**Tracked underwater inspection ROV**

**Who needs it, and why**
- Inspection crews at dams, tanks, intakes and harbours.
- They need one tethered vehicle that swims to the work, then settles and crawls along the floor while the pilot watches video.

**Volume and cost**
- 40 vehicles a year.
- Works cost aim: 14,000 euro each. Tooling for the whole vehicle: at most 15,000 euro.

**Size and mass**
- Hanging upright, it passes a 600 mm round manhole.
- Height at most 450 mm.
- Mass in air 16 kg.
- It can be lifted by hand; the lifting point takes 250 N.

**Performance**
- Swims at 0.5 m/s.
- Crawls at 0.2 m/s and pulls 15 N under water, in fresh and sea water.
- Drives up a dry ramp of 1 in 4.
- Rises by itself if power fails.
- The pilot can look 40 degrees up and down, with the vehicle's own light.
- Carries a 1 kg tool that has its own float.

**Environment**
- Fresh and salt water, silt, 0 to 30 °C.
- IP68, to 80 m depth.

**What it connects to**
- Our surface console and tether, up to 150 m long: 400 V DC and data.
- The tether's plug has five contacts, a pilot contact and an M18 x 1 locking sleeve.
- Power drawn at rated load: 730 W.
- The console holds the stop button, contactor and insulation monitor.

**Safety and service**
- Propellers stay still while the vehicle is out of the water.
- Electronics can be reached on site without taking off any propulsion.

**Open**
- Processes and suppliers.

# The design

**What the brief means in newtons**

At 80 m in the sea the pressure is 1,025 × 9.81 × 80 = 0.80 MPa. Swimming at 0.5 m/s, a blunt body 0.43 m wide and 0.40 m high with a drag coefficient of 1 needs 0.5 × 1,000 × 0.172 × 0.25 = 22 N. A 15 N pull at a friction of 0.6 needs 25 N on the belts, yet the vehicle must float up when power fails. Those two needs conflict, and they shape the layout.

**Belts under the hull**

Belts outside a 428 mm hull would be easy to reach. With belts 413 long and 70 wide, though, the corners would span 2 × √(284² + 206²) = 702 mm, too much for the manhole. I put them under the hull, 350 over both. Their corners then lie in a circle of about 545 mm, with the idlers fully forward.

**Pushing down instead of weighing down**

Ballast of 25 N would give the pull. It would also sink a dead vehicle and take most of the vertical thrust just to hover. So I trim the vehicle about 1.4 N light in fresh water and let the vertical thrusters press it down while it crawls. Four stacks of eight layers on the cross plate set the trim. Each layer is foam or stainless steel of one shape, and one change adds about 1.05 N. Four more steel layers come in the box; in the sea one goes into each stack in place of foam.

**Six thrusters round one tube**

A sealed tube lies on the centreline, so the vertical thrusters stand beside it, 131 from the middle. Blowing straight down, most of each jet would hit the belts, which occupy 105 to 175. I lean them 20 degrees. The jet's axis then passes the tube's centre at 102, so a 45 mm radius jet only grazes the tube, whose radius is 60, and it leaves between the belts. I estimate 30 N per thruster. Two give 2 × 30 × cos 20° = 56 N, or about 40 N after losses at the upper grille and openings, with the lower grille's loss still to be measured.

Four level thrusters stand at the corners, turned out 20 degrees. Two would meet the forward thrust. With four, the pair that blows out of the bay can drive while the vertical jets cross it.

An open duct would leave fingers to the control alone, so all six have grilles at both ends, with gaps of 7.6 and 20 to 30 from the blades. The upper shells carry those above the lift propellers, and the lift ducts are printed with those below. Each level duct has a nylon grille glued into its mouth and a nylon cup round the pod at its inner end, held by the duct's own three screws. Nylon weighs next to nothing in water, so the grilles leave the trim alone.

**One dry pod for all six**

Each thruster has a frameless motor of 0.35 N m in a turned aluminium pod. The stainless shaft runs in two 696 bearings behind two lip seals rated at 10 bar, against 8 at depth. One pod design means 240 a year of one part, and its tail cap also closes the track motors. Propellers are printed nylon, driven by a 2 mm cross pin.

**The sealed tube and the view**

Making the round hull itself watertight would put 0.8 MPa on a 428 mm shell. A drawn tube, 120 by 3, sees 0.8 × 60 / 2.5 = 19 MPa at its thinned seal seats. It buckles near 2.6 × 69,000 × (3/117)^2.5 / (340/117) = 6.5 MPa. An acrylic dome closes the front. Behind it a micro servo tilts the camera 45 degrees each way, dry and without a seal. The lamps hang below in a yoke and are tilted by hand.

**A drive inside the belt loop**

The gear motor is over 110 long and the side plates stand 64 apart, so it can't lie across the track. It lies lengthwise and turns the axle through a stock mitre pair. The tooth force is 3 N m / 12.9 mm = 233 N. Two 6802 bearings carry it, so the gearhead gives torque alone. Both tracks pull 2 × 3 / 0.043 = 140 N. The ramp asks 180 × sin 14° = 44 N. The motor current is limited to 2 A, which holds a jammed track to 6 N m.

The belts are EPDM on an aramid cord. They run on aluminium sprockets and polyethylene idlers, rollers and guides, which run wet.

**Frame, skin and foam at forty a year**

Two 5 mm aluminium cheeks, 126 apart, carry everything: bezel, stern plate, decks, handle and skid posts. They are laser-cut, as are most of the other flat plates.

The skin has seven different shapes. Moulded, they would share 15,000 euro of tooling at about 2,100 each, which doesn't buy moulds for pieces up to about 400 long. I print them in PA12 and paint them, and keep the tooling money for the belt's mould. Rigid PVC foam of 130 kg/m³ fills the spare room. It is routed, and stepped where it lies under the shells.

**Wiring and heat**

The 400 V become 24 V inside the tube. Eleven leads plug into the rear cap, with four keyings for thrusters, tracks, lamps and laser. The thruster leads pass through windows in the cheeks; the track leads go down between the aft floats and are clipped under the cross plate. Four aluminium shoes press soft pads against the tube and carry the heat out. I estimate the tray at 27 K over the water.

**Building it and opening it**

The housing is stacked first and drawn together by four tie rods. Cheeks, skid posts, covers, decks and thrusters follow, then upper shells, lamp head and skid. The lower shells slide on over the belts, and the leads and the stern plate come last.

For service, the stern plate, plugs, tie posts and rear frame come off. Two M4 screws then jack out the rear cap with the tray on it, and the camera unplugs by itself. The tube's earth wire is unscrewed on the way.

**Check against the brief**

The model doesn't yet have the saving in mass called for below: it still has the full 18.4 kg.

- **Manhole and height:** met, at about 545 mm against 600 and 431 mm against 450.
- **Mass:** missed. The parts add up to about 18.4 kg against 16, and the skid is the heaviest group at about 6.4 kg. Before release 2.4 kg must come out, or 2.8 kg with the four extra steel layers for the sea, with trim and righting kept; where from has to be worked out.
- **Lifting, 250 N:** met. The handle's 8 by 16 bar sees about 8,200 / 160 = 51 MPa beside its middle lug, against a yield of at least 240 for 6061-T6; on each side a 6 mm pin and two M5 screws carry 125 N. Under that lug a hand has 185 − 133 = 52 mm; a handle 30 mm lower would leave 22, too tight for a glove.
- **Swimming:** to be tested with the grilles on. It needs about 22 N and may use 50. The foam under the bay's ceiling stands 12 − 10.5 = 1.5 mm behind the inner grilles and covers about a tenth of each inlet, so the test must be run with it in place. The thrust acts 28 mm above the centre of drag and no thruster corrects pitch, so at 50 N the nose tilts about 15 degrees. I cap the thrust there.
- **Crawling speed:** met; 15 teeth × 18 mm at 60 rpm is 0.27 m/s, against 0.2.
- **Pull:** to be tested with the grilles on. Without those below the lift propellers I expect 0.6 × (40 − 1.4) = 23 N in fresh water and about 20 N in the sea, of which the vehicle's own drag takes 3 to 4 N at 0.2 m/s. In the sea, grilles that cost 6 per cent of the vertical thrust would use up what is left. So four more foam layers give way to steel there: 0.6 × (40 − 1.7) = 23 N, with room for a loss of 16 per cent.
- **Ramp:** met, 140 N against 44, which leaves 96 for friction in the belts. The grip allows 0.6 × 180 × cos 14° = 105 N.
- **Rising without power:** to be confirmed in the trim tank; about 1.4 N light in fresh water and 5.9 N in the sea, or 1.7 N there with the four extra steel layers.
- **View and light:** the view is met, 45 degrees each way against 40. Light at both ends is to be tested, since the two lamps tilt only 10 degrees up and 30 down, by hand. If no single setting lights both, the lamp head needs a tilt drive or wider beams. In air the lamps dim themselves as they warm.
- **Tool:** met, on two M6 threads 140 apart at the front of the skid; its 10 N in air puts under 1 MPa on threads 8 deep.
- **Depth and IP68:** to be tested under pressure. The shaft seals, rated at 10 bar, and the foam, of a grade for 100 m, have the least margin.
- **Tether and power:** the inlet matches the plug. Rated loads take 28.7 A × 24 V = 689 W, so 730 W needs a converter efficiency of 94.4 per cent. That, and switching on through a long tether, are to be tested.
- **Water temperature:** to be tested at 0 °C, where seals and grease stiffen, and at 30 °C.
- **Silt:** to be tested. Slots in the outer plates let it out of the tracks, and the axle seals have a dirt lip. The pod seals have none, so their wear in silt has to be measured before release, and so has the belts' grip on it.
- **Propellers in air:** to be tested, since this rests on the control alone, which holds them still until the depth sensor reads water. As one fault in it could cost a finger, all six ducts have finger-proof grilles at both ends. Their loss of thrust has to be measured; the pull in the sea has least to spare.
- **Service:** met; no thruster comes off.
- **Cost:** not costed. Before release the parts list has to be priced against 14,000 euro, and the belt's mould with all other tooling against 15,000. Printed skins, laser-cut plates, one common pod and stock gears serve it.

Salt water leaves one point open: pods and track drives have no anodes of their own and rely on their hard anodising. Where that is scratched beside stainless steel, the aluminium can pit. Before release they must get zinc anodes, or a long soak of scratched parts in salt water must show that they last without.

design.py (build123d, millimetres) builds the pieces and their assembly, and ends with product, the parts list, where each made piece names the folder of its shop programs. Its other words: bodies: what moves as one, the first standing still; joins: how the copies of a body hold; joints: a tree, each at 0 in the pose drawn; stops: copies that meet at the end of a range; couples: gears, screws, belts and cables; cables: drawn only; order: each copy with the way it comes from, and how far; show: about six seconds of the product at work; carries: the load of its use; yearly: how many are made in a year; spec: the ratings, loads, sizes and flows of such a product; drives: what moves each axis; tools: tool points with their payload. Part 1 of 5:

FILE: design.py
"""Tracked swimming inspection ROV: a round hull with six thrusters, a camera dome and a lamp head, on a crawler skid."""

import math

from build123d import *


PITCH = {2: 0.4, 2.5: 0.45, 3: 0.5, 4: 0.7, 5: 0.8, 6: 1}  # ISO 261, coarse
CLEAR = {2: 2.4, 3: 3.4, 4: 4.5, 5: 5.5, 6: 6.6}  # ISO 273, medium
PILOT = {2.2: 1.7, 2.9: 2.3, 4.2: 3.3}  # for thread-forming screws
REAM_SHORT = 0.6  # a reamer stops so far short of the drill's cone
ANODIC, CHROME = 0.04, 0.02  # hard anodising, of which half grows outward, and hard chrome; all sizes are those before the coat
CLOSE_PLAY, EASY_PLAY = 0.06, 0.12  # what a sealed spigot keeps in its bore once both are anodised
LAND_PLAY = 0.02  # a seal's land is so much thinner, once chromed, than the seats of the bearings that pass over it
SIGNS = (1, -1)
UP, DOWN, RIGHT, LEFT, AFT, FORE = (0, 0, 1), (0, 0, -1), (1, 0, 0), (-1, 0, 0), (0, 1, 0), (0, -1, 0)
BASE = (Align.CENTER, Align.CENTER, Align.MIN)
HANG = (Align.CENTER, Align.CENTER, Align.MAX)


def polar(radius, degrees):
    return radius * math.cos(math.radians(degrees)), radius * math.sin(math.radians(degrees))


def spigot(bore, play=CLOSE_PLAY):
    return bore - play - 2 * ANODIC


def land(journal):
    return journal - LAND_PLAY - 2 * CHROME


def facing(at, way, x_dir=None):
    """A place whose z points along way."""
    return Location(Plane(origin=at, x_dir=x_dir, z_dir=way))


# ---------------------------------------------------------------- Hull: heights count from the camera's axis
AXIS_Z = 233  # camera and thruster axes above the floor
BAY = 63  # half the height of the thruster bay
SPINE = 63  # half the room between the cheeks
NOSE = 215  # from the hull's centre to the bezel's face
FACE = 67  # half the height of bezel, frames and stern plate
CHEEK_T = 5
CHEEK_OUT = SPINE + CHEEK_T
CHEEK_SHOULDER, CHEEK_TOP, CHEEK_KEEL, CHEEK_CORNER = 72, 139, -133, 5
CHEEK_WINDOW = (380, 86, 15)  # length, height, corner
CHEEK_EYES = [(s * y, *eye) for s in SIGNS for y, *eye in ((76, 80, 124, 37), (166, 69, 44, 15), (152, -71, 52, 19))]  # y, z, length, height
CHEEK_ARCH = (206, -62, 28)  # length, crown, corner: it opens into the window, and the lift thrusters' jets pass through
END_SCREW_Y, END_SCREW_Z = 207.5, 58  # into bezel and stern plate
RAIL_Z = 52  # the rows of screws for decks and saddle
DECK_SCREW_Y = {True: (-150, -40, 40, 150), False: (-150, -94, 94, 150)}  # upper deck, lower deck
SADDLE_Y = -172
POST_Y, POST_SCREW_Z = 115, (-88, -102)

DECK_T, DECK_R, DECK_BEND = 1.5, 205, 2
DECK_FLANGE, DECK_FLANGE_HALF, DECK_RELIEF_D = 20, 185, 9
DECK_FACE = BAY + DECK_T
CLINCH = {3: (4.2, 6.3, 1.5), 4: (5.4, 7.9, 2)}  # self-clinching nuts: hole, diameter, height

LIFT_X, LIFT_LEAN, LIFT_DROP = 131, 20, 12  # the lift thrusters lean, so that their jets pass between the tube and the belts
TUNNEL_R, TUNNEL_WALL, TUNNEL_ENDS = 45, 2, (-20, 38)  # their ducts; the ends count from the pod's face
LIFT_HUB_T, LIFT_SPOKE = 5, 6
LIFT_HOLE, LIFT_FLANGE, LIFT_FLANGE_T = (102, 95), (110, 102), 3
LIFT_EAR, LIFT_EAR_R = (42, 39), 4.5
GRILLE_Z, GRILLE_T, GRILLE_BAR, GRILLE_GAP, GRILLE_RINGS, GRILLE_SPOKES = 46, 4, 1.4, 7.6, 4, 6  # gaps under 8, over 20 from the blades: ISO 13857
JET_X, JET_R, JET_HALF = 88, 47.5, 75  # where a jet passes the lower deck; from there down it has room to drift 30 fore or aft

WALL = 2
SEAM = 0.3  # between printed pieces and what they meet
HULL_R, DIAGONAL = 214, 45
LIP_IN = DECK_R + 0.4
UPPER_LIP = ((209, BAY), (212.5, 66.5), (HULL_R, 72))  # radius, height
UPPER_DOME = ((195, 87), (145, 114.5), (60, 138))
UPPER_BAND_CROWN = (207, 81.5)
LOWER_LIP = ((210, -BAY), (213, -70), (208, -77))
LOWER_BAND = ((193, -85), (184, -93), (174, -98))
LOWER_CONE = ((95, -127.5), (78, -131.5), (60, -133))
UPPER_BAND_SCREWS = [polar(199.5, a) for a in (-62, -22, 22, 62)]
LOWER_BAND_SCREWS = [polar(178.8, a) for a in (-58, -20, 20, 58)]
BAND_PILOT_DEPTH = 8.2
COLUMN_D = 12
UPPER_SCREWS = [(93, s * 146) for s in SIGNS]
LOWER_SCREWS = [(80, s * 148) for s in SIGNS]  # a key reaches them past the cross plate
SHELL_SCREW_Z = 96  # under the heads, above and below
FITTING_W, FITTING_L, FITTING_H, FITTING_STEP = 24, 22, 15, 5
FITTING_SEAT = SHELL_SCREW_Z - FITTING_STEP
FITTING_EYE_D, FITTING_EYE_Z, FITTING_CORNER = 5, 10, 1.5

PANEL_R, PANEL_HORN, PANEL_WAIST = 208.3, 26, 18  # outer radius; half angles at the decks and at mid height
PANEL_T, PANEL_FLANGE_R, PANEL_FLANGE_T, PANEL_BOSS = 2.5, 194, 3, 9
PANEL_SCREWS = [polar(198.5, s * 14) for s in SIGNS]
PANEL_SLOTS, PANEL_SLOT_PITCH, PANEL_SLOT = 13, 2.5, (104, 3.2)  # count; degrees; length, width
PANEL_SHORT_SLOT = (19.5, 47, 18)  # degrees, height, length

COVER_TOP, COVER_CROWN, COVER_BLEND, COVER_T, COVER_SPLIT = 125, 2.5, 5, 2, 70
COVER_R = (NOSE**2 + (COVER_TOP - CHEEK_SHOULDER) ** 2) / (2 * (COVER_TOP - CHEEK_SHOULDER))
END_COVER_SCREWS = ((-160, 86), (-90, 106))  # y, z
MID_COVER_SCREWS = ((-50, 112), (50, 112))
COVER_BOSS_D, COVER_BOSS_L = 8, 11
COVER_SLOT_X, COVER_SLOT_Y, COVER_SLOT = (-33, -16, 16, 33), -104, (52, 3.5)
COVER_EYE_D = 6  # the inner slots end in round eyes
CAP_D, CAP_TOP = 52, 133  # the raised cap amidships
CAP_VENT_X, CAP_VENT = 14, (30, 3.5)  # two slots in it let the air out

HANDLE_HALF, HANDLE_TOP, HANDLE_BAR, HANDLE_T, HANDLE_ROUND = 80, 198, 8, 16, 2
HANDLE_FOOT, HANDLE_PIN_Z, HANDLE_PIN_D = 146, 153, 6
HANDLE_EYE_Z = HANDLE_TOP - HANDLE_BAR + 1
HANDLE_LUG = (17, 185, 4)  # width, underside, hole; a gloved hand has 52 between it and the raised cap
MOUNT_OUT, MOUNT_TOP, MOUNT_BOTTOM, MOUNT_T, MOUNT_NECK = 90, 163, 93, 24, 136
MOUNT_RELIEF = (HANDLE_HALF - 1.3, HANDLE_FOOT + 1.4, 4.5)  # a drilled relief for the handle's corner
MOUNT_SCREW_Z, MOUNT_THREAD = (100, 112), 10.5

UPPER_STEPS = ((192, 21), (186, 25), (179, 29), (172, 33), (165, 37), (157, 41), (149, 45), (140, 49), (130, 53), (119, 57), (106, 61))  # radius, height
LOWER_STEPS = ((190, 15), (171, 31), (162, 35), (151, 39), (141, 43), (130, 47), (119, 51))
FLOAT_X, UPPER_FLOAT_Y, LOWER_FLOAT_Y = 72.5, 51.5, 141  # they clear the decks' bends, the lift ducts' flanges and the lower shells' columns
FLOAT_CORNER, FLOAT_KEY_HOLE, FLOAT_COLUMN_HOLE = 8.5, 8, 14  # a key reaches the thrusters' screws through the floats
FLOAT_RECESS = ((99, 161), (32, 60, 5.5))  # its middle and size: under a shoulder fitting's seat an upper float is only as high as its first step
BAY_FLOAT_T, BAY_FLOAT_R, BAY_FLOAT_Y, BAY_FLOAT_GAP = 25, 193, 49, 12  # the bay's ceiling; it ends so far behind a thruster's spider
SPINE_FLOAT_T, SPINE_FLOAT_HALF, SPINE_FLOAT_LOW, SPINE_FLOAT_GAP = 62.5, 192, 61.5, 5
SPINE_FLOAT_STEP = (144, FACE + 1)  # it rises over the rear cap's ear and the rear frame
SPINE_FLOAT_EDGE = (6, COVER_CROWN + COVER_BLEND + 0.5)  # width and gap of a rebate under the covers' rolled edges
SPINE_NOTCH_DEPTH = COVER_BOSS_L + 1
SPINE_SKIRT = (18, 43)  # thickness, lower edge: it reaches down beside the tube
AFT_FLOAT, AFT_FLOAT_ROUND = (115, 106, 62), 10  # length, height, thickness
LEAD_CHANNEL = (10, 84, 20)  # half its width, its floor over the foot, its upright legs: leads pass forward and down between the aft floats

# ---------------------------------------------------------------- Pressure housing: turned outlines are (diameter, z, chamfer)
BEZEL_T, BEZEL_BORE = 14, 115
GROOVES, GROOVE_W, GROOVE_DEPTH = 72, 2, 2.5
BEZEL_NOTCH, NOTCH_CORNER = (48, 8, 4), 2.5  # height of its middle, width, depth
BEZEL_CORNER = 2
DOME_R, DOME_WALL, DOME_FLANGE_T = 57, 5, 5
COLLAR_D, COLLAR_T, COLLAR_SEAT, COLLAR_PILOT = 120, 10, 120.4, 3
SHOULDER_D, SHOULDER_T = 125, COLLAR_T - COLLAR_PILOT  # the front flange bears on the bezel, so that the tie rods' force passes the dome by
GASKET_T, GASKET_SQUEEZE = 1, 0.2  # it holds the dome on its O-ring, with under 3 MPa on the acrylic
BEZEL_RECESS = COLLAR_PILOT + DOME_FLANGE_T + GASKET_T - GASKET_SQUEEZE
DOME_Y = -NOSE + BEZEL_T - COLLAR_PILOT  # its centre
DOWEL_D, DOWEL_L, DOWEL_DEPTH, DOWEL_HOLE = 3, 10, 6, 3.1  # they set the camera's horizon and the tray's
FRONT_DOWEL, REAR_DOWEL, DOWEL_EAR = (0, 63.5), (56, 0), 7
PRY_X, PRY_SLOT, PRY_T = 57.7, (12, 16, 4.5), 3  # two slots in the front flange take a blade, once the tube is out of the frame
JACK_AT, JACK_EAR = [(0, s * COLLAR_D / 2) for s in SIGNS], 8  # screws in the rear cap's two M4 ears bear on the tube's end, and draw the cap
TUBE_D, TUBE_BORE, TUBE_L, SEAL_BORE, SPIGOT_L = 120, 114, 340, 115, 20
TUBE_FRONT = DOME_Y + COLLAR_T
TUBE_REAR = TUBE_FRONT + TUBE_L
TUBE_OUTSIDE = [(TUBE_D, 0, 0.5), (TUBE_D, TUBE_L, 0.5)]
TUBE_MOUTH = [(SEAL_BORE + 2, 0), (SEAL_BORE, 3), (SEAL_BORE, SPIGOT_L + 2), (TUBE_BORE, SPIGOT_L + 3)]
END_SPIGOT = [(spigot(SEAL_BORE, EASY_PLAY), -SPIGOT_L, 1), (spigot(SEAL_BORE, EASY_PLAY), 0)]
FLANGE_OUTSIDE = [*END_SPIGOT, (SHOULDER_D, 0), (SHOULDER_D, SHOULDER_T), (COLLAR_D, SHOULDER_T), (COLLAR_D, COLLAR_T, 0.5)]
HULL_RING, HULL_CORD, HULL_ROOT = 109, 3.5, 109.4  # O-rings are stretched a little and squeezed 20 %
END_GROOVES = [(HULL_ROOT, -8.8, -4), (HULL_ROOT, -16.8, -12)]
DOME_GROOVE = (111.5, 4.8, 2.7)  # mean diameter, width, depth
FLANGE_LIP_Z = -14
FLANGE_INSIDE = [(82, -SPIGOT_L, 0.5), (82, FLANGE_LIP_Z), (101, FLANGE_LIP_Z), (101, COLLAR_T, 0.5)]
BRACKET_SCREWS, FLANGE_EARTH = [polar(45, 45 + 90 * k) for k in range(4)], (45, 0)
CAP_FLOOR = 2
CAP_ROOM, CAP_FLATS, CAP_CORNER = 102, 83, 8.5  # the two flats carry the tray
GLAND_THREAD, GLAND_PITCH, GLAND_L, GLAND_H, GLAND_AF, GLAND_BORE = 8, 1, 7, 16, 11, 5.4  # M8 x 1 glands
PORT_THREAD, PORT_AF = 10, 14  # M10 x 1 subsea bulkheads
PLUG_AF, PLUG_L, PLUG_SEAT, PLUG_LOCK = 14, 22, 5, (12, 8)  # the sleeve locks on M12 x 1, so long; a slotted tube spanner, 20 across, turns it from astern
PORT_R = 36.5
PORT_STEP = 360 / 11
PORT_ANGLES = {name: k * PORT_STEP for k, name in enumerate(("laser", "lamp", "track", "lift", "rear", "front"))}  # from straight down, to each side
KEYINGS = {"Lead": (("lift", "rear", "front"), 6, 90), "Track": (("track",), 6, 60), "Lamp": (("lamp",), 2, 75), "Laser": (("laser",), 2, 105)}  # ports, contacts, key's angle
PLUG_CONTACT_R, PLUG_KEY_R = 2.8, 4.6  # no plug enters a socket of another kind
KEYED_PORTS = {kind: [polar(PORT_R, s * PORT_ANGLES[name] - 90) for name in names for s in (SIGNS if PORT_ANGLES[name] else (1,))] for kind, (names, *_) in KEYINGS.items()}
PORTS = [at for ports in KEYED_PORTS.values() for at in ports]
INNER_R = 20  # vent, sensor and anodes leave the spanner its room
VENT_AT, SENSOR_AT, VENT_H = (0, INNER_R), (0, -INNER_R), PLUG_SEAT + PLUG_L
SOCKET_THREAD, SOCKET_PITCH, SOCKET_H, SOCKET_LOCK = 16, 1.5, 40, (18, 12)  # the tether's sleeve locks on M18 x 1, behind all plugs
CAP_ANODES, CAP_ANODE, CAP_ANODE_THREAD = [polar(INNER_R, s * 2.5 * PORT_STEP - 90) for s in SIGNS], (14, 12), 5.2  # diameter, height
TIE_RODS = [(sx * 42, sz * 59) for sx in SIGNS for sz in SIGNS]
TIE_ROD_L, TIE_ROD_DEPTH, TIE_THREAD = 380, 6.8, 8
TIE_POST_L, TIE_POST_AF, TIE_POST_THREAD = 40, 7, 12  # the rods' nuts, which reach to the stern plate
FRAME_HALF, FRAME_T, FRAME_RECESS, FRAME_BORE = SPINE - SEAM, 10, 2.5, 104
LEAD_WAYS = {"front": (58, 39.5), "rear": (58, 31), "lift": (58, -34.5)}  # where the thruster leads pass the rear frame
LEAD_HOLES, LEAD_HOLE = [(s * x, y) for s in SIGNS for x, y in LEAD_WAYS.values()], 6.5
LEAD_THROAT = 5.4  # a lead lifts out sideways once its bush is drawn
SADDLE_T, SADDLE_TOP, SADDLE_SEAT = 12, -40, 120.4
YOKE_SCREW_X, SADDLE_THREAD = 17, 10.5
STERN_T, STERN_EYE_Z, ANODE_AT = 8, 57, [(s * 22, -56) for s in SIGNS]
STERN_WINDOW = (102, 88, 10)  # width, height, corner: a hand reaches the tether's sleeve, the vent plug and the plugs

# ---------------------------------------------------------------- Electronics and camera
TRAY_T, TRAY_BEND, TRAY_HALF, TRAY_FRONT, TRAY_BACK = 2, 2, 50, -150, 86
TRAY_END = TUBE_REAR - SPIGOT_L
TRAY_ARM, TRAY_TAB, TRAY_FOOT_R = 11, 22, TUBE_BORE / 2 - 0.3
TRAY_SCREWS, TRAY_THREAD = [(s * 45, -16) for s in SIGNS], 7.5
CAP_EARTHS, TRAY_EARTH, EARTH_LUG_L, EARTH_LUG_T = [(s * 45, 16) for s in SIGNS], (-41, 20), 12, 0.8  # the first two on the rear cap's inner face
STUD_Y, STUD_L, STUD_FLANGE = TUBE_REAR - 32, 10, (5.5, 1)  # the tube's own earth stud, welded into the top of its bore with an angle-head gun
TRAY_PASS = ([(s * 45, 0) for s in SIGNS], 20, 6)  # slots for wires between its two sides
DOCK_Z, DOCK_FLANGE, DOCK_BODY, DOCK_NOSE = -31, (32, 10, 4), (19, 10, 16), (15, 6, 8)  # the camera and its servo plug in as the tray slides home
DOCK_SCREWS, DOCK_WINDOW, DOCK_PLAY, DOCK_LEAD_IN = [(s * 12.5, 0) for s in SIGNS], (17, 8), 0.4, 1.5
STANDOFF_H, STANDOFF_HOLE = 8, 4.2
BOARD_T, BOARD_HOLE = 1.6, 3.2
BOARD_Z = STANDOFF_H - TRAY_T / 2
CONTROL_Y, CONTROL_SIZE, CONTROL_HOLES = 32, (84, 100), [(sx * 37, y) for sx in SIGNS for y in (30, -45)]
COMPUTER_Y, COMPUTER_SIZE, COMPUTER_HOLES = -84, (56, 84), [(sx * 24, y) for sx in SIGNS for y in (37, -37)]
CHIP, CHIP_PAD_T = (30, 30, 5), 1.5  # the processor's heat spreader faces the tray; its pad is squeezed to 1
ESC_AT, ESC_SIZE, ESC_HOLES = [(s * 24, 58) for s in SIGNS], (44, 44, 12), [(0, s * 16) for s in SIGNS]
CONVERTER_Y, CONVERTER_SIZE, CONVERTER_BOSS = -84, (61, 116.8, 12.7), 3.3  # a full brick, 2.4 x 4.6 x 0.5 inch
CONVERTER_HOLES = [(sx * 50.8 / 2, sy * 106.7 / 2) for sx in SIGNS for sy in SIGNS]  # its standard pattern, 2.0 x 4.2 inch
CONVERTER_PINS = [(s * x, end * CONVERTER_HOLES[0][1], d) for x, end, d in ((7.6, 1, 1), (12.7, -1, 2), (17.8, -1, 2)) for s in SIGNS]  # 400 V aft, 24 V forward
POWER_SIZE, PIN_PLAY, POWER_Z = (72, 160), 0.3, TRAY_T / 2 + CONVERTER_SIZE[2] + CONVERTER_BOSS  # the power board is soldered and screwed on the brick
POWER_SHIFT, POWER_HOLES = 20, [(s * 31, 95) for s in SIGNS]  # its 400 V end reaches aft of the brick, onto two standoffs
FUSE_Y, FUSE_SIZE = 26, (34, 11, 13)
SHOE_L, SHOE_X, SHOE_FOOT, SHOE_H, SHOE_CORNER, SHOE_SCREWS = 56, 32, 4, 18, 8.5, [(37, s * 18) for s in SIGNS]  # the shoes lead the tray's heat into the tube
SHOE_Y = [CONVERTER_Y + s * (SHOE_L + 1) / 2 for s in SIGNS]
PAD_T, PAD_SQUEEZE = 2.5, 0.75  # the squeeze exceeds the play of the tray and the scatter of the drawn bore, 0.4 together
SHOE_R = TUBE_BORE / 2 - PAD_T + PAD_SQUEEZE
CONTROL_PLUGS = {"track": (30, 50), "lamp": (16, 50), "laser": (-7, 50), "depth": (4, 50), "feed": (26, -36), "signals": (31, -20),
                 "computer": (-10, -50), "servo": (22, -50), "sense": (-26, -37)}  # as the hull sees them; each pair is mirrored
POWER_PLUGS = {"supply": (3.8, 93), "thrusters": (23, 12), "control": (0, 3), "sense": (0, 16)}
CAP_INSIDE = TUBE_REAR + COLLAR_T - GLAND_L  # the backs of the sockets
LEAD_TURN = 199.5  # the leads turn here, behind their plugs
BRACKET_R, BRACKET_T = 48.5, 3
BRACKET_Z = FLANGE_LIP_Z - COLLAR_T  # its back, from the dome's centre
BRACKET_ARMS, BRACKET_ARM_W = ((20.5, 27.5, 23), (-24.25, -19, 8)), 19  # each arm: from x, to x, tip
BRACKET_PASS = ((0, -11), 46, 16)  # a slot for the leads: its middle, length, width
SERVO_X, SERVO_L, SERVO_W, SERVO_NOSE, SERVO_EARS = 30, 22.8, 12.2, 6.1, (-8.6, 19.2)
SPLINE_D, SPLINE_X, SPLINE_TEETH = 4.8, 16.2, 21
HORN, HORN_PLAY = (11, 7, 2.5), 0.4  # length, width, thickness
CRADLE_X, CRADLE_IN, CRADLE_BACK, CRADLE_T, CRADLE_W, CRADLE_HUB = (-17.7, 18.7), 14.2, -12, 6, 26, 14
CAMERA_SCREWS = [(s * 9.6, s * 9.6) for s in SIGNS]
CAMERA_TILT = 45

# ---------------------------------------------------------------- Thrusters: z runs from the pod's face toward the mouth
MOUTH_X, MOUTH_Y, TOE = 140.5, 174, 20
DUCT_D, DUCT_BORE, DUCT_L, DUCT_FLANGE_D = 125, 107, 48, 124
DUCT_OUTSIDE = [(DUCT_FLANGE_D, 0, 0.5), (DUCT_FLANGE_D, 5, 0.5), (110, 5), (110, 24), (112, 31), (116, 38), (DUCT_D, DUCT_L - 2), (DUCT_D, DUCT_L, 0.8)]
DUCT_INSIDE = [(DUCT_BORE, 0, 0.5), (DUCT_BORE, 24), (109, 31), (113, 39), (120.5, DUCT_L)]
SPIDER_T, SPIDER_HUB, SPIDER_SPOKE, SPIDER_EAR = 6, 42, 4, 30
SPOKES = (0, 120, 240)
DUCT_SCREWS = [polar(58.5, a) for a in SPOKES]
GUARD_T, GUARD_SPOKES = 3, 12  # the level ducts' grilles, with the bars and gaps of the lift ducts' and over 20 from the blades
MOUTH_GUARD = (57, 5, 0.1)  # clear radius, rings, play for the glue
BAY_GUARD, GUARD_EAR = (3, 1.5, 7.5), (2, 3.4)  # rings, wall, depth of the cup; thickness and radius of its ears
EAR_SCREW_X, EAR_THREAD = 10, 7.5
POD_SCREWS, POD_THREAD = [polar(17, a) for a in SPOKES], 7
POD_D, POD_BORE, POD_NOSE_D, POD_NOSE, POD_WALL = 46, 40.1, 24, 6, 10
STATOR_D, STACK, STATOR_Z, GAP_D, WINDING = 40, 25, -15, 25.5, 3.6
POD_L = 61
TAIL_STEP, TAIL_SPIGOT, TAIL_HEAD = 42, 15.5, 3  # the cap is pushed in without a turn, so that the wires stay as they lie
TAIL_SCREW_Z, TAIL_THREAD = 4, 5  # two screws hold it, on the wet side of its O-ring
POD_BEARING = (6, 15, 5)  # 696
END_FLOAT = 0.2  # so that no cap loads its shaft's bearings, and no nut its propeller
POD_SEAL, POD_THROAT = (6, 16, 5), 12  # two seals in tandem, with grease between them
SEAL_FLOOR = POD_NOSE - 2 * POD_SEAL[2]
POD_OUTSIDE = [(POD_D, -POD_L, 0.3), (POD_D, 0, 2), (POD_NOSE_D, 0), (POD_NOSE_D, POD_NOSE, 1)]
TAIL_MOUTH = [(TAIL_STEP, 0), (TAIL_STEP, 8), (POD_BORE + 1, 8), (POD_BORE, 9.5)]  # z from the open end
POD_INSIDE = [*[(d, z - POD_L) for d, z in TAIL_MOUTH], (POD_BORE, STATOR_Z), (37.4, STATOR_Z), (37.4, -POD_WALL),
              (POD_BEARING[1], -POD_WALL, 0.4), (POD_BEARING[1], -5), (POD_THROAT, -5), (POD_THROAT, SEAL_FLOOR), (POD_SEAL[1], SEAL_FLOOR), (POD_SEAL[1], POD_NOSE, 0.5)]
TAIL_OUTSIDE = [(POD_D, -TAIL_HEAD, 1.5), (POD_D, 0, 0.3), (spigot(TAIL_STEP, EASY_PLAY), 0), (spigot(TAIL_STEP, EASY_PLAY), 7.5, 0.4),
                (spigot(POD_BORE), 7.5), (spigot(POD_BORE), TAIL_SPIGOT, 0.5)]
TAIL_FLOOR = TAIL_SPIGOT - POD_BEARING[2] - END_FLOAT
TAIL_INSIDE = [(0, 1), (12, 1), (12, TAIL_FLOOR), (POD_BEARING[1], TAIL_FLOOR), (POD_BEARING[1], TAIL_SPIGOT, 0.4)]
TAIL_RING, TAIL_CORD = 37.5, 1.5
TAIL_GROOVE = (37.7, 11.3, 13.4)
TAIL_ROOM = (26.6, 7.6, 8)  # mean diameter, width, depth: the splices lie here, bedded in silicone clear of the rotor
TAIL_PORT, TAIL_GLAND_L = (TAIL_ROOM[0] / 2, 0), 10  # the gland lines the whole port
SHAFT_REAR = TAIL_SPIGOT - POD_L
ROTOR_BORE, ROTOR_Z = 8, STATOR_Z + 2
HUB_Z, HUB_L, HUB_D, PIN_Z, PIN_L = 7, 26, (20, 11), 10, 14
SHAFT_SHOULDER, WASHER_T = HUB_Z + HUB_L + END_FLOAT, 0.8  # the nut clamps its washer on this shoulder, not the nylon hub on the pin
DOME_NUT_THREAD = 6.5
SHAFT_END = SHAFT_SHOULDER + WASHER_T + DOME_NUT_THREAD - 0.5  # through the nut's nylon ring
SHAFT_LAND, SHAFT_STEP = land(POD_BEARING[0]), SEAL_FLOOR - 0.5  # all ahead of the front bearing's seat is of this size
SHAFT_OUTSIDE = [(6, SHAFT_REAR - 4.8, 0.4), (6, SHAFT_REAR), (ROTOR_BORE - 0.03, SHAFT_REAR, 0.2), (ROTOR_BORE - 0.03, ROTOR_Z), (10, ROTOR_Z), (10, -11),
                 (8, -11), (8, -POD_WALL), (6, -POD_WALL), (6, SHAFT_STEP), (SHAFT_LAND, SHAFT_STEP), (SHAFT_LAND, SHAFT_SHOULDER, 0.2),
                 (4, SHAFT_SHOULDER), (4, SHAFT_END, 0.5)]
SHAFT_RELIEF = (3.1, SHAFT_SHOULDER, SHAFT_SHOULDER + 1.2)
BLADES = 4
BLADE = ((4, 12, 3.8, 0), (12, 14, 3.6, 0), (21, 20, 3.2, 2), (31, 28, 2.7, 6), (40, 33, 2.3, 10), (47, 27, 1.9, 15), (51.2, 13, 1.7, 19))  # radius, chord, thickness, skew
BLADE_PITCH, BLADE_Z, LIFT_SCALE = 100, 20, 0.84

# ---------------------------------------------------------------- Lamp head: x across, y up, z forward from its pivot
HEAD_Z, HEAD_TILT = 112, (-10, 30)
OVAL = (26, 42.5, 19)  # half width, half height, end radius
LAMP_AT, LAMP_TURN = (30.5, 1.5, 43), 12
RIM_WALL, RIM_LIP, RIM_LIP_T, RIM_L, RIM_SCREW_Z = 1.4, 3, 1.5, 15, 10.5
CUP_INSET, CUP_L, CUP_FLOOR, CUP_ROOM = 1.5, 14.5, 7, 7.5
CUP_GROOVE = (4.5, 2.7, 1.55)  # inset of its middle, width, depth
CUP_SCREWS = [(-9, s * 32.5) for s in SIGNS]
LED_THREAD, CUP_THREAD, RIM_THREAD = 4.6, 4.6, 3.4  # depths that leave a wall to the sealed room
RIM_HOLE = 2.6  # a close fit, since these screws keep the window on its seal
WINDOW_T, LAMP_CORD, LAMP_LEAD = 6, 2, 4
LAMP_L = CUP_L + WINDOW_T + RIM_LIP_T
LED_INSET, LED_SCREWS, LED_PASS, LED_WIRE_PAD = 8, [(0, s * 25) for s in SIGNS], 6, (2.2, -6)
LED_PAD_T = 0.5  # it leads the board's heat into the cup, and insulates its underside
LED_Z = CUP_FLOOR + LED_PAD_T
CARRIER_ROWS = ((-22, 40, 30), (-4, 51, 42.5), (14, 55, 46), (29, 54, 45.5), (39, 44, 39), (44, 29, 28))  # z, half width, half height
CARRIER_HALF, TRUNNION_D, CARRIER_HOLLOW, CARRIER_WEB = 47, 36, (33, 21, 12), 4.2
CARRIER_VENTS = [(s * 12, 41) for s in SIGNS]
LASER_Y, LASER_Z, LASER_D, LASER_L, LASER_PORT = -26, 39, 8, 30, 7
STOP_R, STOP_D, STOP_L, STOP_SLOT = 13, 5, 10, 5  # a pin in each arm, captive under its knob
YOKE_ARM, YOKE_T, YOKE_R, YOKE_IN_R, YOKE_TOE = 6, 16, 61, 53, -12
YOKE_TOP, YOKE_BAR, YOKE_SINK, PIVOT_D = AXIS_Z - FACE - HEAD_Z, 5.5, 9, 8
KNOB_D, KNOB_T, KNOB_FLUTES, FLUTE_D = 35, 8, 16, 4
KNOB_OUTSIDE = [(6, -15, 0.7), (6, -5.5), (PIVOT_D - 0.05, -5.5, 0.3), (PIVOT_D - 0.05, 0), (KNOB_D, 0, 0.4), (KNOB_D, KNOB_T, 1.5)]
KNOB_RELIEF = (4.6, -7.5, -5.5)

# ---------------------------------------------------------------- Skid. Track frame: x forward from the drive axle, y up, z across
CROSS_HALF, CROSS_L, CROSS_T, CROSS_TOP, CROSS_CORNER = 105, 294, 8, 58, 40
JET_WINDOW = (180, 2 * JET_HALF, 30)  # width, length, corner: the lift thrusters blow through it
CROSS_POCKETS, CROSS_POCKET_DEPTH = [(x, s * 93) for s in SIGNS for x in (-73, 0, 73)], 6.5  # in the underside
CROSS_POCKET = (38, 26, 7)  # width, length, corner
END_POCKETS, END_POCKET = [(0, s * 133) for s in SIGNS], (120, 18, 7)
LEAD_GROOVE, LEAD_WINDOW = ((52, 133), (78, 98), 14), (28, 17, 7)  # the track leads drop through the window and lie in the rear pockets and grooves
TRIM_PLATE, TRIM_T, TRIM_LAYERS, TRIM_WASHER_T = (44, 32, 4), 10, 8, 1  # each of four stacks has so many layers, of steel or of foam
TRIM_AT, TRIM_STEEL = [(sx * 29, sy * 93) for sy in SIGNS for sx in SIGNS], (0, 0, 1, 1)  # the layers of steel in each, for swimming in fresh water
PAYLOAD_AT = [(s * 70, -131) for s in SIGNS]  # M6 threads for a tool's bracket
CROSS_NOTCH = (12, 4)
CLIP_REACH, CLIP_R, CLIP_T, CLIP_EAR = 10.5, 3.7, 2.4, 6
POCKET_CLIP, RAIL_CLIP_X, RAIL_CLIP_Y = (46, 130), 101, (62, -24)  # three clips hold each track lead taut, in the rear pocket and along the inner plate
POST_T, POST_TOE, POST_TOE_H, POST_WAIST, POST_HORN = 10, 77, 5, 41, 10
POST_SHOULDER, POST_TOP, POST_TIP = (44, 62), 78, 94  # heights above the cross plate
POST_THREAD, FOOT_THREAD = 10.5, 13.5  # depths
POST_WINDOW, POST_BOLT_X = (56, 50, 8, 39), 35  # width, height, corner, height of its middle
BELT_W, BELT_PITCH, TEETH, LUGS = 70, 18, 15, 50
BELT_LINE = BELT_PITCH * TEETH / (2 * math.pi)  # radius of the carcass
WHEELBASE = (LUGS - TEETH) * BELT_PITCH / 2
BELT_IN, BELT_OUT, AXLE_Z = 41.5, 45, 49
CORD, CORD_PITCH, CORD_TURNS = 1, 5, 13  # the carcass keeps the pitch under load; the rubber flows between its turns into the lugs
CORD_RIB = 1.5  # the mould's ribs, so wide, hold the cord taut, and leave a groove between the lugs
CLEAT, LUG, LUG_W = (12, 10), (10, 7, 4.5), 63  # foot and tip widths; a lug's height
LUG_TIP = BELT_IN - LUG[2]
TRACK_X = CROSS_HALF + BELT_W / 2
PLATE_T, PLATE_R, PLATE_START, PLATE_RELIEF = 3, 40, 24, 43
TRACK_IN = BELT_W / 2 - PLATE_T
CASE_SCREWS = [(53, s * 20) for s in SIGNS]
CROSS_SCREW_X, CROSS_SCREW_Y = (80, 135, 190, 245), CROSS_TOP - CROSS_T / 2 - AXLE_Z
ROLLER_D, ROLLER_X, ROLLER_AXLE_D = 26, (214, 246), 8
ROLLER_Y = ROLLER_D / 2 - LUG_TIP
GUIDE_X, GUIDE_T, GUIDE_RAMP, GUIDE_SCREW_X = (72, 190), 11, 3, (90, 172)
GUIDE_Y, GUIDE_PILOT = GUIDE_T / 2 - LUG_TIP, 15
BAR_X, BAR_SIDE, TAKE_UP, JACK_L = 266, 12, 10, 60
PLATE_NOSE = WHEELBASE - TAKE_UP / 2  # the belt clears the plates' noses even with the idler right back
SPANNER_AT, SPANNER_WINDOW = (250.5, 12), (17, 40, 4)  # the belt is tensioned through the outer plate
DRAIN_AT, DRAIN = [(x, 9) for x in (80, 150, 220)], (44, 8)  # upright slots in the outer plate, through which silt washes out
GROMMET_AT, GROMMET_HOLE = (230, -6), 8
PASS_Y, PASS_D = -24, PLUG_AF + 4  # a keyhole: the plug passes here, and the lead slides up into its grommet
IDLER_W, IDLER_AXLE_D, IDLER_COLLAR, IDLER_HOLES = 23.4, 10, 16, (6, 22, 18)  # holes: count, radius, diameter
ROLLER_OUTSIDE = [(ROLLER_D, 0.4 - TRACK_IN, 0.8), (ROLLER_D, TRACK_IN - 0.4, 0.8)]
ROLLER_INSIDE = [(ROLLER_AXLE_D + 0.2, 0.4 - TRACK_IN, 0.5), (ROLLER_AXLE_D + 0.2, TRACK_IN - 0.4, 0.5)]
ROLLER_AXLE_OUTSIDE = [(ROLLER_AXLE_D, -TRACK_IN, 0.4), (ROLLER_AXLE_D, TRACK_IN, 0.4)]
IDLER_OUTSIDE = [(2 * LUG_TIP, -IDLER_W / 2, 1), (2 * LUG_TIP, IDLER_W / 2, 1)]
IDLER_INSIDE = [(IDLER_AXLE_D + 0.2, -IDLER_W / 2, 0.5), (IDLER_AXLE_D + 0.2, IDLER_W / 2, 0.5)]
IDLER_AXLE_OUTSIDE = [(IDLER_AXLE_D, -TRACK_IN, 0.4), (IDLER_AXLE_D, -IDLER_COLLAR / 2), (IDLER_COLLAR, -IDLER_COLLAR / 2, 0.3),
                      (IDLER_COLLAR, IDLER_COLLAR / 2, 0.3), (IDLER_AXLE_D, IDLER_COLLAR / 2), (IDLER_AXLE_D, TRACK_IN, 0.4)]
END_THREAD = 8.5  # depth of the M4 threads that the plates' screws go into
MITRE_MODULE, MITRE_TEETH, MITRE_FACE, MITRE_FRONT, MITRE_BACK, BACKLASH = 1.5, 20, 6, 11, 18, 0.15  # front and back count from the cones' apex
CROWN_HUB, SHIM = 20, (10, 13, 0.5)  # 3.2 of rim lie between a keyway and the teeth's root; the shim sets the mesh
AXLE_BEARING, PINION_BEARING, AXLE_SEAL = (10, 19, 5), (15, 24, 5), (10, 19, 5)  # 6800, 6802
AXLE_SEAT = MITRE_BACK + SHIM[2]
PINION_BORE, PINION_HUB, PINION_END, CAN_LEAD_IN = 12, 17.5, 47, 0.8
PINION_TAIL = 48  # the shaft ends just short of the shoulder of the motor shaft's flat
PINION_SEATS = (24, 40.5)  # two bearings take the teeth's 233 N, the front one 440 N, so that the gearhead gives torque alone
PINION_PIN, PINION_PIN_X = (3, 16), 20.3
PINION_PIN_WALL, PINION_PIN_CHAMFER, PINION_PIN_SLOT = 0.6, 0.6, 0.36  # ISO 8752, as fitted
PINION_HEAD = PINION_SEATS[1] + PINION_BEARING[2]
PINION_OUTSIDE = [(PINION_BORE, MITRE_FRONT, 0.4), (PINION_BORE, PINION_SEATS[0] + END_FLOAT), (PINION_BEARING[0], PINION_SEATS[0] + END_FLOAT, 0.3),
                  (PINION_BEARING[0], PINION_HEAD), (PINION_HUB, PINION_HEAD), (PINION_HUB, PINION_TAIL, 0.3)]
MOTOR_SHAFT_D, MOTOR_FLAT, MOTOR_PLAY = 8, 3, 0.03  # the flat counts from the axis; with this play all round, no side load reaches the gearhead
PINION_HOLLOW = (8.5, 31)  # it clears the broach: diameter, end
MOTOR_X, CAN_WALL, CAN_FLANGE, CAN_L = 53.5, 4, 5, 137.5
SLEEVE_D, SLEEVE_FLANGE, SLEEVE_END = 33, 38, MOTOR_X - CAN_WALL - 0.1  # the pinion passes the sleeve's seat; the can shuts its flange in
SLEEVE_SHOULDER = (21.5, PINION_SEATS[0] + PINION_BEARING[2], PINION_SEATS[1] - 0.1)  # diameter, from, to
SLEEVE_OUTSIDE = [(SLEEVE_D - 0.04, PINION_SEATS[0], 0.5), (SLEEVE_D - 0.04, PINION_END), (SLEEVE_FLANGE, PINION_END), (SLEEVE_FLANGE, SLEEVE_END, 0.3)]
SLEEVE_INSIDE = [(PINION_BEARING[1], PINION_SEATS[0], 0.3), (PINION_BEARING[1], SLEEVE_SHOULDER[1]), SLEEVE_SHOULDER[:2], SLEEVE_SHOULDER[::2],
                 (PINION_BEARING[1], SLEEVE_SHOULDER[2]), (PINION_BEARING[1], SLEEVE_END, 0.5)]
CASE_R, CASE_HALF, CASE_WING, CASE_END, CASE_BORE = 26, 21, 44, 62, 33
CASE_EAR, CASE_FLANK, CASE_CORNER = 28, 23, 4  # its corners lie so far out, at the caps' screws and between them
CASE_WAIST = (25, 36, 20, 16)  # from x, to x, half height, radius
CASE_STEPS = ((POD_D, PINION_END), (SLEEVE_D, 0))  # diameter, and the x where it ends
CASE_GROOVE = (37.5, 2.1, 1.15)  # mean diameter, width, depth
SIDE_SCREWS, SIDE_THREAD = [polar(23, a) for a in (60, 180, 300)], 7
SIDE_FLANGE_D, SIDE_FLANGE_T = 53, 4
SIDE_OUTSIDE = [(CASE_BORE - 0.02, AXLE_SEAT - CASE_HALF, 0.4), (CASE_BORE - 0.02, 0), (SIDE_FLANGE_D, 0, 0.3), (SIDE_FLANGE_D, SIDE_FLANGE_T, 0.5),
                (26, SIDE_FLANGE_T), (26, 8.5, 0.5)]
SIDE_SEAT, SIDE_FLOOR = AXLE_BEARING[1] - 0.01, AXLE_SEAT + AXLE_BEARING[2] - CASE_HALF
SIDE_INSIDE = [(SIDE_SEAT, AXLE_SEAT - CASE_HALF, 0.4), (SIDE_SEAT, SIDE_FLOOR), (16, SIDE_FLOOR), (16, 3.5), (AXLE_SEAL[1], 3.5), (AXLE_SEAL[1], 8.5, 0.5)]
SQUARE_HOLE, SQUARE_Z, AXLE_END = 7, 30, 34.7
SQUARE = SQUARE_HOLE - 0.05
AXLE_LAND, AXLE_STEP = land(AXLE_BEARING[0]), CASE_HALF + SIDE_FLOOR + 0.5  # all beyond the bearings' seats is of this size
AXLE_OUTSIDE = [(AXLE_LAND, -AXLE_END, 0.6), (AXLE_LAND, -AXLE_STEP), (10, -AXLE_STEP), (10, END_FLOAT - AXLE_SEAT), (12.5, END_FLOAT - AXLE_SEAT, 0.2),
                (12.5, MITRE_FRONT, 0.2), (10, MITRE_FRONT), (10, AXLE_STEP), (AXLE_LAND, AXLE_STEP), (AXLE_LAND, AXLE_END, 0.6)]
KEY, KEY_Z, KEY_SEAT = (10, 3, 3), 12.8, 1.8  # DIN 6885; two of them bear 63 MPa at the rated torque, and 126 at its peak
SPROCKET_IN, SPROCKET_DISH = CASE_HALF + 1, 68
TOOTH_PLAY, TOOTH_ROOT, SPROCKET_HOLES = 0.6, 2.1, (5, 21, 18)  # holes: count, radius, diameter
CAN_SEAT, CAN_WAIST = MOTOR_X - CASE_END, (43.5, 12 - CAN_L, -20)  # diameter, from, to: it buckles at 100 bar
CAN_OUTSIDE = [(POD_D, -CAN_L, 0.3), (POD_D, CAN_WAIST[1]), (CAN_WAIST[0], CAN_WAIST[1] + 4), (CAN_WAIST[0], CAN_WAIST[2] - 4), (POD_D, CAN_WAIST[2]),
               (POD_D, CAN_SEAT - CAN_FLANGE), (62, CAN_SEAT - CAN_FLANGE, 0.5), (62, CAN_SEAT, 0.3), (spigot(POD_D), CAN_SEAT), (spigot(POD_D), CAN_WALL, 0.6)]
CAN_INSIDE = [*[(d, z - CAN_L) for d, z in TAIL_MOUTH], (POD_BORE, 0), (22.1, 0), (22.1, CAN_WALL, 0.3)]
CAN_RING, CAN_CORD, CAN_GROOVE = 43.5, 1.5, (43.6, -3, -0.9)
CAN_SCREWS, CAN_THREAD = [(sx * 24, sy * 12) for sx in SIGNS for sy in SIGNS], 8
MOTOR_SCREWS, MOTOR_SINK = [polar(14, 45 + 90 * k) for k in range(4)], 6.8

# ---------------------------------------------------------------- Frames
HULL = Pos(0, 0, AXIS_Z)
SIDES = [HULL, HULL * Rot(0, 0, 180)]
CORNERS = [(1, -1), (-1, -1), (1, 1), (-1, 1)]  # front right, front left, rear right, rear left


def thruster_place(sx, sy):
    """The pod's face in the hull; x points outward."""
    along, across = polar(1, TOE)
    way = Vector(sx * across, sy * along, 0)
    return facing(Vector(sx * MOUTH_X, sy * MOUTH_Y, 0) - way * (DUCT_L + SPIDER_T), way, (sx * along, -sy * across, 0))


LIFT = Pos(LIFT_X, 0, BAY) * Rot(0, LIFT_LEAN, 0) * Pos(0, 0, -LIFT_DROP)  # the right lift pod's face in the hull
LIFT_SCREWS = [(LIFT_X + sx * LIFT_EAR[0], sy * LIFT_EAR[1]) for sx in SIGNS for sy in SIGNS]
POD_TAIL_HOLES = [facing((s * POD_D / 2, 0, TAIL_SCREW_Z - POD_L), (s, 0, 0)) for s in SIGNS]
CAN_TAIL_HOLES = [facing((0, s * POD_D / 2, TAIL_SCREW_Z - CAN_L), (0, s, 0)) for s in SIGNS]
TAIL_HOLES = [facing((0, s * TAIL_STEP / 2, TAIL_SCREW_Z), (0, s, 0)) for s in SIGNS]
KEY_PLACES = [Plane((s * (5 - KEY_SEAT), 0, KEY_Z), UP, (s, 0, 0)) for s in SIGNS]
PINION_PIN_PLACE = facing((0, 0, PINION_PIN_X), AFT)
EAR_HOLES = [facing((sx * EAR_SCREW_X, sy * BAY, SPIDER_T / 2), (0, sy, 0)) for sy in SIGNS for sx in SIGNS]
DECK_EAR_HOLES = [tuple((thruster_place(1, sy) * at).position)[:2] for sy in SIGNS for at in EAR_HOLES[:2]]
BEZEL_SIDE_HOLES = [facing((sx * SPINE, sy * END_SCREW_Z, BEZEL_T - NOSE + END_SCREW_Y), (sx, 0, 0)) for sx in SIGNS for sy in SIGNS]
STERN_SIDE_HOLES = [facing((sx * SPINE, sy * END_SCREW_Z, STERN_T / 2), (sx, 0, 0)) for sx in SIGNS for sy in SIGNS]
SADDLE_SIDE_HOLES = [facing((s * SPINE, -RAIL_Z, SADDLE_T / 2), (s, 0, 0)) for s in SIGNS]
SADDLE_YOKE_HOLES = [facing((s * YOKE_SCREW_X, -FACE, SADDLE_T / 2), (0, -1, 0)) for s in SIGNS]
POST_SIDE_HOLES = [facing((s * SPINE, AXIS_Z + z - CROSS_TOP, POST_T / 2), (s, 0, 0)) for s in SIGNS for z in POST_SCREW_Z]
POST_FOOT_HOLES = [facing((s * POST_BOLT_X, 0, POST_T / 2), (0, -1, 0)) for s in SIGNS]
CROSS_SIDE_HOLES = [facing((s * CROSS_HALF, WHEELBASE / 2 - x, CROSS_T / 2), (s, 0, 0)) for s in SIGNS for x in CROSS_SCREW_X]
CROSS_BOLTS = [(sx * POST_BOLT_X, sy * POST_Y) for sy in SIGNS for sx in SIGNS]
RAIL_CLIP_HOLES = [(s * (RAIL_CLIP_X - CLIP_REACH), y) for s in SIGNS for y in RAIL_CLIP_Y]
CLIP_HOLES = RAIL_CLIP_HOLES + [(s * POCKET_CLIP[0], POCKET_CLIP[1] - CLIP_REACH) for s in SIGNS]
MOUNT_HOLES = [facing((CHEEK_OUT, z, 0), LEFT) for z in MOUNT_SCREW_Z]
MOUNT_LOCK = facing(((HANDLE_HALF + MOUNT_OUT) / 2, MOUNT_TOP, 0), (0, 1, 0))
HANDLE_PIN_HOLES = [facing((s * HANDLE_HALF, HANDLE_PIN_Z, 0), (s, 0, 0)) for s in SIGNS]
CUP_END_HOLES = [facing((0, s * (OVAL[1] - CUP_INSET), RIM_SCREW_Z), (0, s, 0)) for s in SIGNS]
YOKE_HOLES = [facing((s * YOKE_SCREW_X, YOKE_TOP - YOKE_BAR, 0), (0, -1, 0)) for s in SIGNS]
STOP_HOLES = [facing((s * (CARRIER_HALF + YOKE_ARM), STOP_R, 0), (s, 0, 0)) for s in SIGNS]
LAMPS = [Pos(s * LAMP_AT[0], *LAMP_AT[1:]) * Rot(0, s * LAMP_TURN, 0) * Rot(0, 0, 90 - 90 * s) * Pos(0, 0, -LAMP_L) for s in SIGNS]
CAN_PLACE = facing((MOTOR_X, 0, 0), LEFT, UP)
CASE_END_HOLES = [facing((CASE_END, y, z), RIGHT) for z, y in CAN_SCREWS]
GUIDE_HOLES = [facing((x, s * TRACK_IN, GUIDE_T / 2), (0, s, 0)) for s in SIGNS for x in GUIDE_SCREW_X]
CHEEK_HOLES = {  # by screw size
    2.9: [(s * y, z) for y, z in END_COVER_SCREWS for s in SIGNS] + list(MID_COVER_SCREWS),
    4: [(sy * END_SCREW_Y, sz * END_SCREW_Z) for sy in SIGNS for sz in SIGNS] + [(SADDLE_Y, -RAIL_Z)],
    5: [(s * POST_Y, z) for s in SIGNS for z in POST_SCREW_Z] + [(0, z) for z in MOUNT_SCREW_Z],
}
CHEEK_THREADS = [(y, RAIL_Z if upper else -RAIL_Z) for upper, row in DECK_SCREW_Y.items() for y in row]

PLATE_SCREWS = [*CASE_SCREWS, *[(x, ROLLER_Y) for x in ROLLER_X], (BAR_X, 0)]
TRAY_STANDOFFS = [(x, CONTROL_Y + y) for x, y in CONTROL_HOLES] + [(x, COMPUTER_Y + y) for x, y in COMPUTER_HOLES]
BRICK_SCREWS, POWER_STANDOFFS = ([(x, CONVERTER_Y + y) for x, y in holes] for holes in (CONVERTER_HOLES, POWER_HOLES))
TRAY_UNIT_HOLES = [*[(cx + x, cy + y) for cx, cy in ESC_AT for x, y in ESC_HOLES], *BRICK_SCREWS,
                   *[(s * x, middle + y) for s in SIGNS for middle in SHOE_Y for x, y in SHOE_SCREWS], (0, FUSE_Y)]
SHOE_HOLES = [facing((x, TRAY_T / 2, z), (0, -1, 0)) for x, z in SHOE_SCREWS]
CAP_THREADS = [*TRAY_SCREWS, *CAP_EARTHS]


# ---------------------------------------------------------------- Shared features
def bevelled(outline, bore=False):
    """A turned outline (diameter, z, chamfer), rising in z, as (radius, z) with its chamfers drawn."""
    points = [Vector(p[0] / 2, p[1]) for p in outline]
    inward = Vector(1 if bore else -1, 0)
    out = []
    for k, corner in enumerate(points):
        if len(outline[k]) < 3:
            out.append(corner)
            continue
        before = (points[k - 1] - corner).normalized() if k else inward
        after = (points[k + 1] - corner).normalized() if k + 1 < len(points) else inward
        out += [corner + before * outline[k][2], corner + after * outline[k][2]]
    return [(p.X, p.Y) for p in out]


def half_section(outside, inside=(), grooves=()):
    """The half section of a turned piece; a groove is (root diameter, from z, to z)."""
    skin, bore = bevelled(outside), bevelled(inside, True)
    if not bore or bore[-1][1] < skin[-1][1]:
        bore = [*bore, (0, skin[-1][1])]
    if bore[0][1] > skin[0][1]:
        bore = [(0, skin[0][1]), *bore]
    with BuildSketch(Plane.XZ) as section:
        Polygon(*skin, *reversed(bore), align=None)
        for root, low, high in grooves:
            with Locations((root / 2, low)):
                Rectangle(4, high - low, align=Align.MIN, mode=Mode.SUBTRACT)
    return section.sketch


def tapped(d, depth, drilled=None, pitch=None):
    """What a tapped hole takes away, downward from z = 0: the thread, and the core hole beyond it."""
    pitch = pitch or PITCH[d]
    with BuildPart() as hole:
        Cylinder(d / 2, depth, align=HANG)
        Cylinder((d - pitch) / 2, drilled or depth + 2 * pitch, align=HANG)
    return hole.part


def reamed(d, depth):
    """What a blind reamed hole takes away, downward from z = 0: the drill goes a little deeper."""
    with BuildPart() as hole:
        Cylinder(d / 2, depth, align=HANG)
        Cylinder(d / 2 - 0.1, depth + REAM_SHORT, align=HANG)
    return hole.part


def oval(inset=0):
    """The lamps' four-arc oval, drawn in by inset."""
    a, b, r = (v - inset for v in OVAL)
    side = ((b - r) ** 2 + a**2 - r**2) / (2 * (a - r))
    x, y = r * (side - a) / (side - r), (b - r) * side / (side - r)
    with BuildSketch() as shape:
        with BuildLine():
            for s in SIGNS:
                ThreePointArc((s * x, -y), (s * a, 0), (s * x, y))
                ThreePointArc((-x, s * y), (0, s * b), (x, s * y))
        make_face()
    return shape.sketch


def jet_way():
    """What the lower deck and its float leave open for a lift thruster's jet."""
    with BuildSketch() as way:
        RectangleRounded(2 * (JET_X + JET_R), 2 * JET_HALF, JET_R)
    return way.sketch


def outboard():
    """All that lies outside the right cheek."""
    with BuildPart() as room:
        with Locations((CHEEK_OUT + SEAM, 0)):
            Box(HULL_R, 3 * HULL_R, 2 * HULL_R, align=(Align.MIN, Align.CENTER, Align.CENTER))
    return room.part


# ---------------------------------------------------------------- Frame
def cheek_outline():
    with BuildSketch() as plate:
        with BuildLine():
            ThreePointArc((-NOSE, CHEEK_SHOULDER), (0, CHEEK_TOP), (NOSE, CHEEK_SHOULDER))
            ThreePointArc((-NOSE, -FACE), (0, CHEEK_KEEL), (NOSE, -FACE))
            for s in SIGNS:
                Line((s * NOSE, -FACE), (s * NOSE, CHEEK_SHOULDER))
        make_face()
        length, crown, corner = CHEEK_ARCH
        with Locations((0, crown)):
            RectangleRounded(length, length, corner, align=(Align.CENTER, Align.MAX), mode=Mode.SUBTRACT)
        fillet([v for v in plate.vertices() if abs(v.X) > length or v.Y < crown - corner - 1], CHEEK_CORNER)
        RectangleRounded(*CHEEK_WINDOW, mode=Mode.SUBTRACT)
        Rectangle(2 * JET_HALF, length, align=(Align.CENTER, Align.MAX), mode=Mode.SUBTRACT)
        fillet([v for v in plate.vertices() if math.isclose(abs(v.X), JET_HALF)], CHEEK_CORNER)
        for y, z, length, height in CHEEK_EYES:
            with Locations((y, z)):
                SlotOverall(length, height, mode=Mode.SUBTRACT)
    return plate.sketch


def make_cheek():
    with BuildPart() as cheek:
        extrude(cheek_outline(), CHEEK_T)
        for size, places in CHEEK_HOLES.items():
            with Locations(*places):
                Hole(CLEAR[round(size)] / 2)
        with Locations(*CHEEK_THREADS):
            Hole(4 / 2)
    return cheek.part


def deck_plan(upper):
    """A deck's flat part; z = 0 is its face toward the bay. The upper one carries a lift thruster, whose jet passes the lower one."""
    with BuildSketch() as plan:
        Circle(DECK_R)
        with Locations((CHEEK_OUT + DECK_T + DECK_BEND, 0)):
            Rectangle(2 * DECK_R, 2 * DECK_R, align=(Align.MAX, Align.CENTER), mode=Mode.SUBTRACT)
        if upper:
            with Locations((LIFT_X, 0)):
                SlotOverall(*LIFT_HOLE, mode=Mode.SUBTRACT)
            with Locations(*LIFT_SCREWS):
                Circle(CLINCH[3][0] / 2, mode=Mode.SUBTRACT)
        else:
            add(jet_way(), mode=Mode.SUBTRACT)
        with Locations(*DECK_EAR_HOLES, *PANEL_SCREWS):
            Circle(CLEAR[3] / 2, mode=Mode.SUBTRACT)
        with Locations(*(UPPER_SCREWS if upper else LOWER_SCREWS)):
            Circle(CLINCH[4][0] / 2, mode=Mode.SUBTRACT)
    return plan.sketch


def deck_flange_holes(upper):
    return [(y, CLEAR[4]) for y in DECK_SCREW_Y[upper]] + [(s * SADDLE_Y, DECK_RELIEF_D) for s in SIGNS]


def bend_section(thickness, radius, leg):
    """A right-angled bend and its leg. The sheet's underside comes from +x to the origin; the leg hangs down."""
    with BuildSketch() as bend:
        with Locations((0, -radius)):
            Circle(radius + thickness)
            Circle(radius, mode=Mode.SUBTRACT)
            Rectangle(2 * leg, 2 * leg, align=(Align.MAX, Align.MIN), mode=Mode.INTERSECT)
        with Locations((-radius, -radius)):
            Rectangle(thickness, leg - radius, align=Align.MAX)
    return bend.sketch


def folded_deck(upper):
    with BuildPart() as deck:
        extrude(deck_plan(upper), DECK_T)
        with BuildSketch(Plane.XZ):
            with Locations((CHEEK_OUT + DECK_T + DECK_BEND, 0)):
                add(bend_section(DECK_T, DECK_BEND, DECK_FLANGE))
        extrude(amount=DECK_FLANGE_HALF, both=True)
        for y, d in deck_flange_holes(upper):
            with Locations(facing((CHEEK_OUT, y, RAIL_Z - BAY), RIGHT)):
                Hole(d / 2, DECK_T + 1)
    return deck.part


def make_deck():
    return folded_deck(True)


def make_lower_deck():
    with BuildPart() as deck:
        add(folded_deck(False))
        extrude(jet_way(), BAY, both=True, mode=Mode.SUBTRACT)
    return deck.part


def saddle_outline():
    with BuildSketch() as saddle:
        with Locations((0, -FACE)):
            Rectangle(2 * SPINE, FACE + SADDLE_TOP, align=(Align.CENTER, Align.MIN))
        Circle(SADDLE_SEAT / 2, mode=Mode.SUBTRACT)
        fillet(saddle.vertices(), 2)
    return saddle.sketch


def make_saddle():
    with BuildPart() as saddle:
        extrude(saddle_outline(), SADDLE_T)
        with Locations(*[at for at in TIE_RODS if at[1] < 0]):
            Hole(CLEAR[4] / 2)
        with Locations(*SADDLE_SIDE_HOLES):
            add(tapped(4, END_THREAD), mode=Mode.SUBTRACT)
        with Locations(*SADDLE_YOKE_HOLES):
            Hole(4 / 2, SADDLE_THREAD)
    return saddle.part


def stern_outline():
    with BuildSketch() as stern:
        RectangleRounded(2 * SPINE, 2 * FACE, BEZEL_CORNER)
        RectangleRounded(*STERN_WINDOW, mode=Mode.SUBTRACT)
    return stern.sketch


def make_stern_plate():
    with BuildPart() as stern:
        extrude(stern_outline(), STERN_T)
        with Locations((0, STERN_EYE_Z)):
            Hole(6 / 2)
        with Locations(*ANODE_AT):
            Hole(4 / 2)
        with Locations(*TIE_RODS):
            Hole(CLEAR[4] / 2)
        with Locations(*STERN_SIDE_HOLES):
            add(tapped(4, END_THREAD), mode=Mode.SUBTRACT)
    return stern.part


# ---------------------------------------------------------------- Shells, bands, panels and covers
def diagonal(part):
    """Shells and bands lie across the corner of their own frame, as they do in the printer."""
    with BuildPart() as laid:
        add(part, rotation=(0, 0, DIAGONAL))
    return laid.part


def upper_section(hollow):
    """The upper shell's outline in a plane through the hull's axis, or that of the room in it."""
    (dome_r, dome_z), ledge = UPPER_DOME[0], UPPER_LIP[2][1]
    with BuildSketch(Plane.XZ) as section:
        with BuildLine():
            if hollow:
                dome = [(dome_r - WALL, dome_z - 1.2), *[(r, z - WALL - 0.3) for r, z in UPPER_DOME[1:]]]
                Polyline(dome[2], (dome[2][0], BAY - 1), (LIP_IN, BAY - 1), (LIP_IN, ledge - WALL), (dome_r - WALL, ledge - WALL), dome[0])
            else:
                dome = UPPER_DOME
                Polyline(dome[2], (dome[2][0], BAY), UPPER_LIP[0])
                ThreePointArc(*UPPER_LIP)
                Polyline(UPPER_LIP[2], (dome_r, ledge), dome[0])
            ThreePointArc(*dome)
        make_face()
    return section.sketch
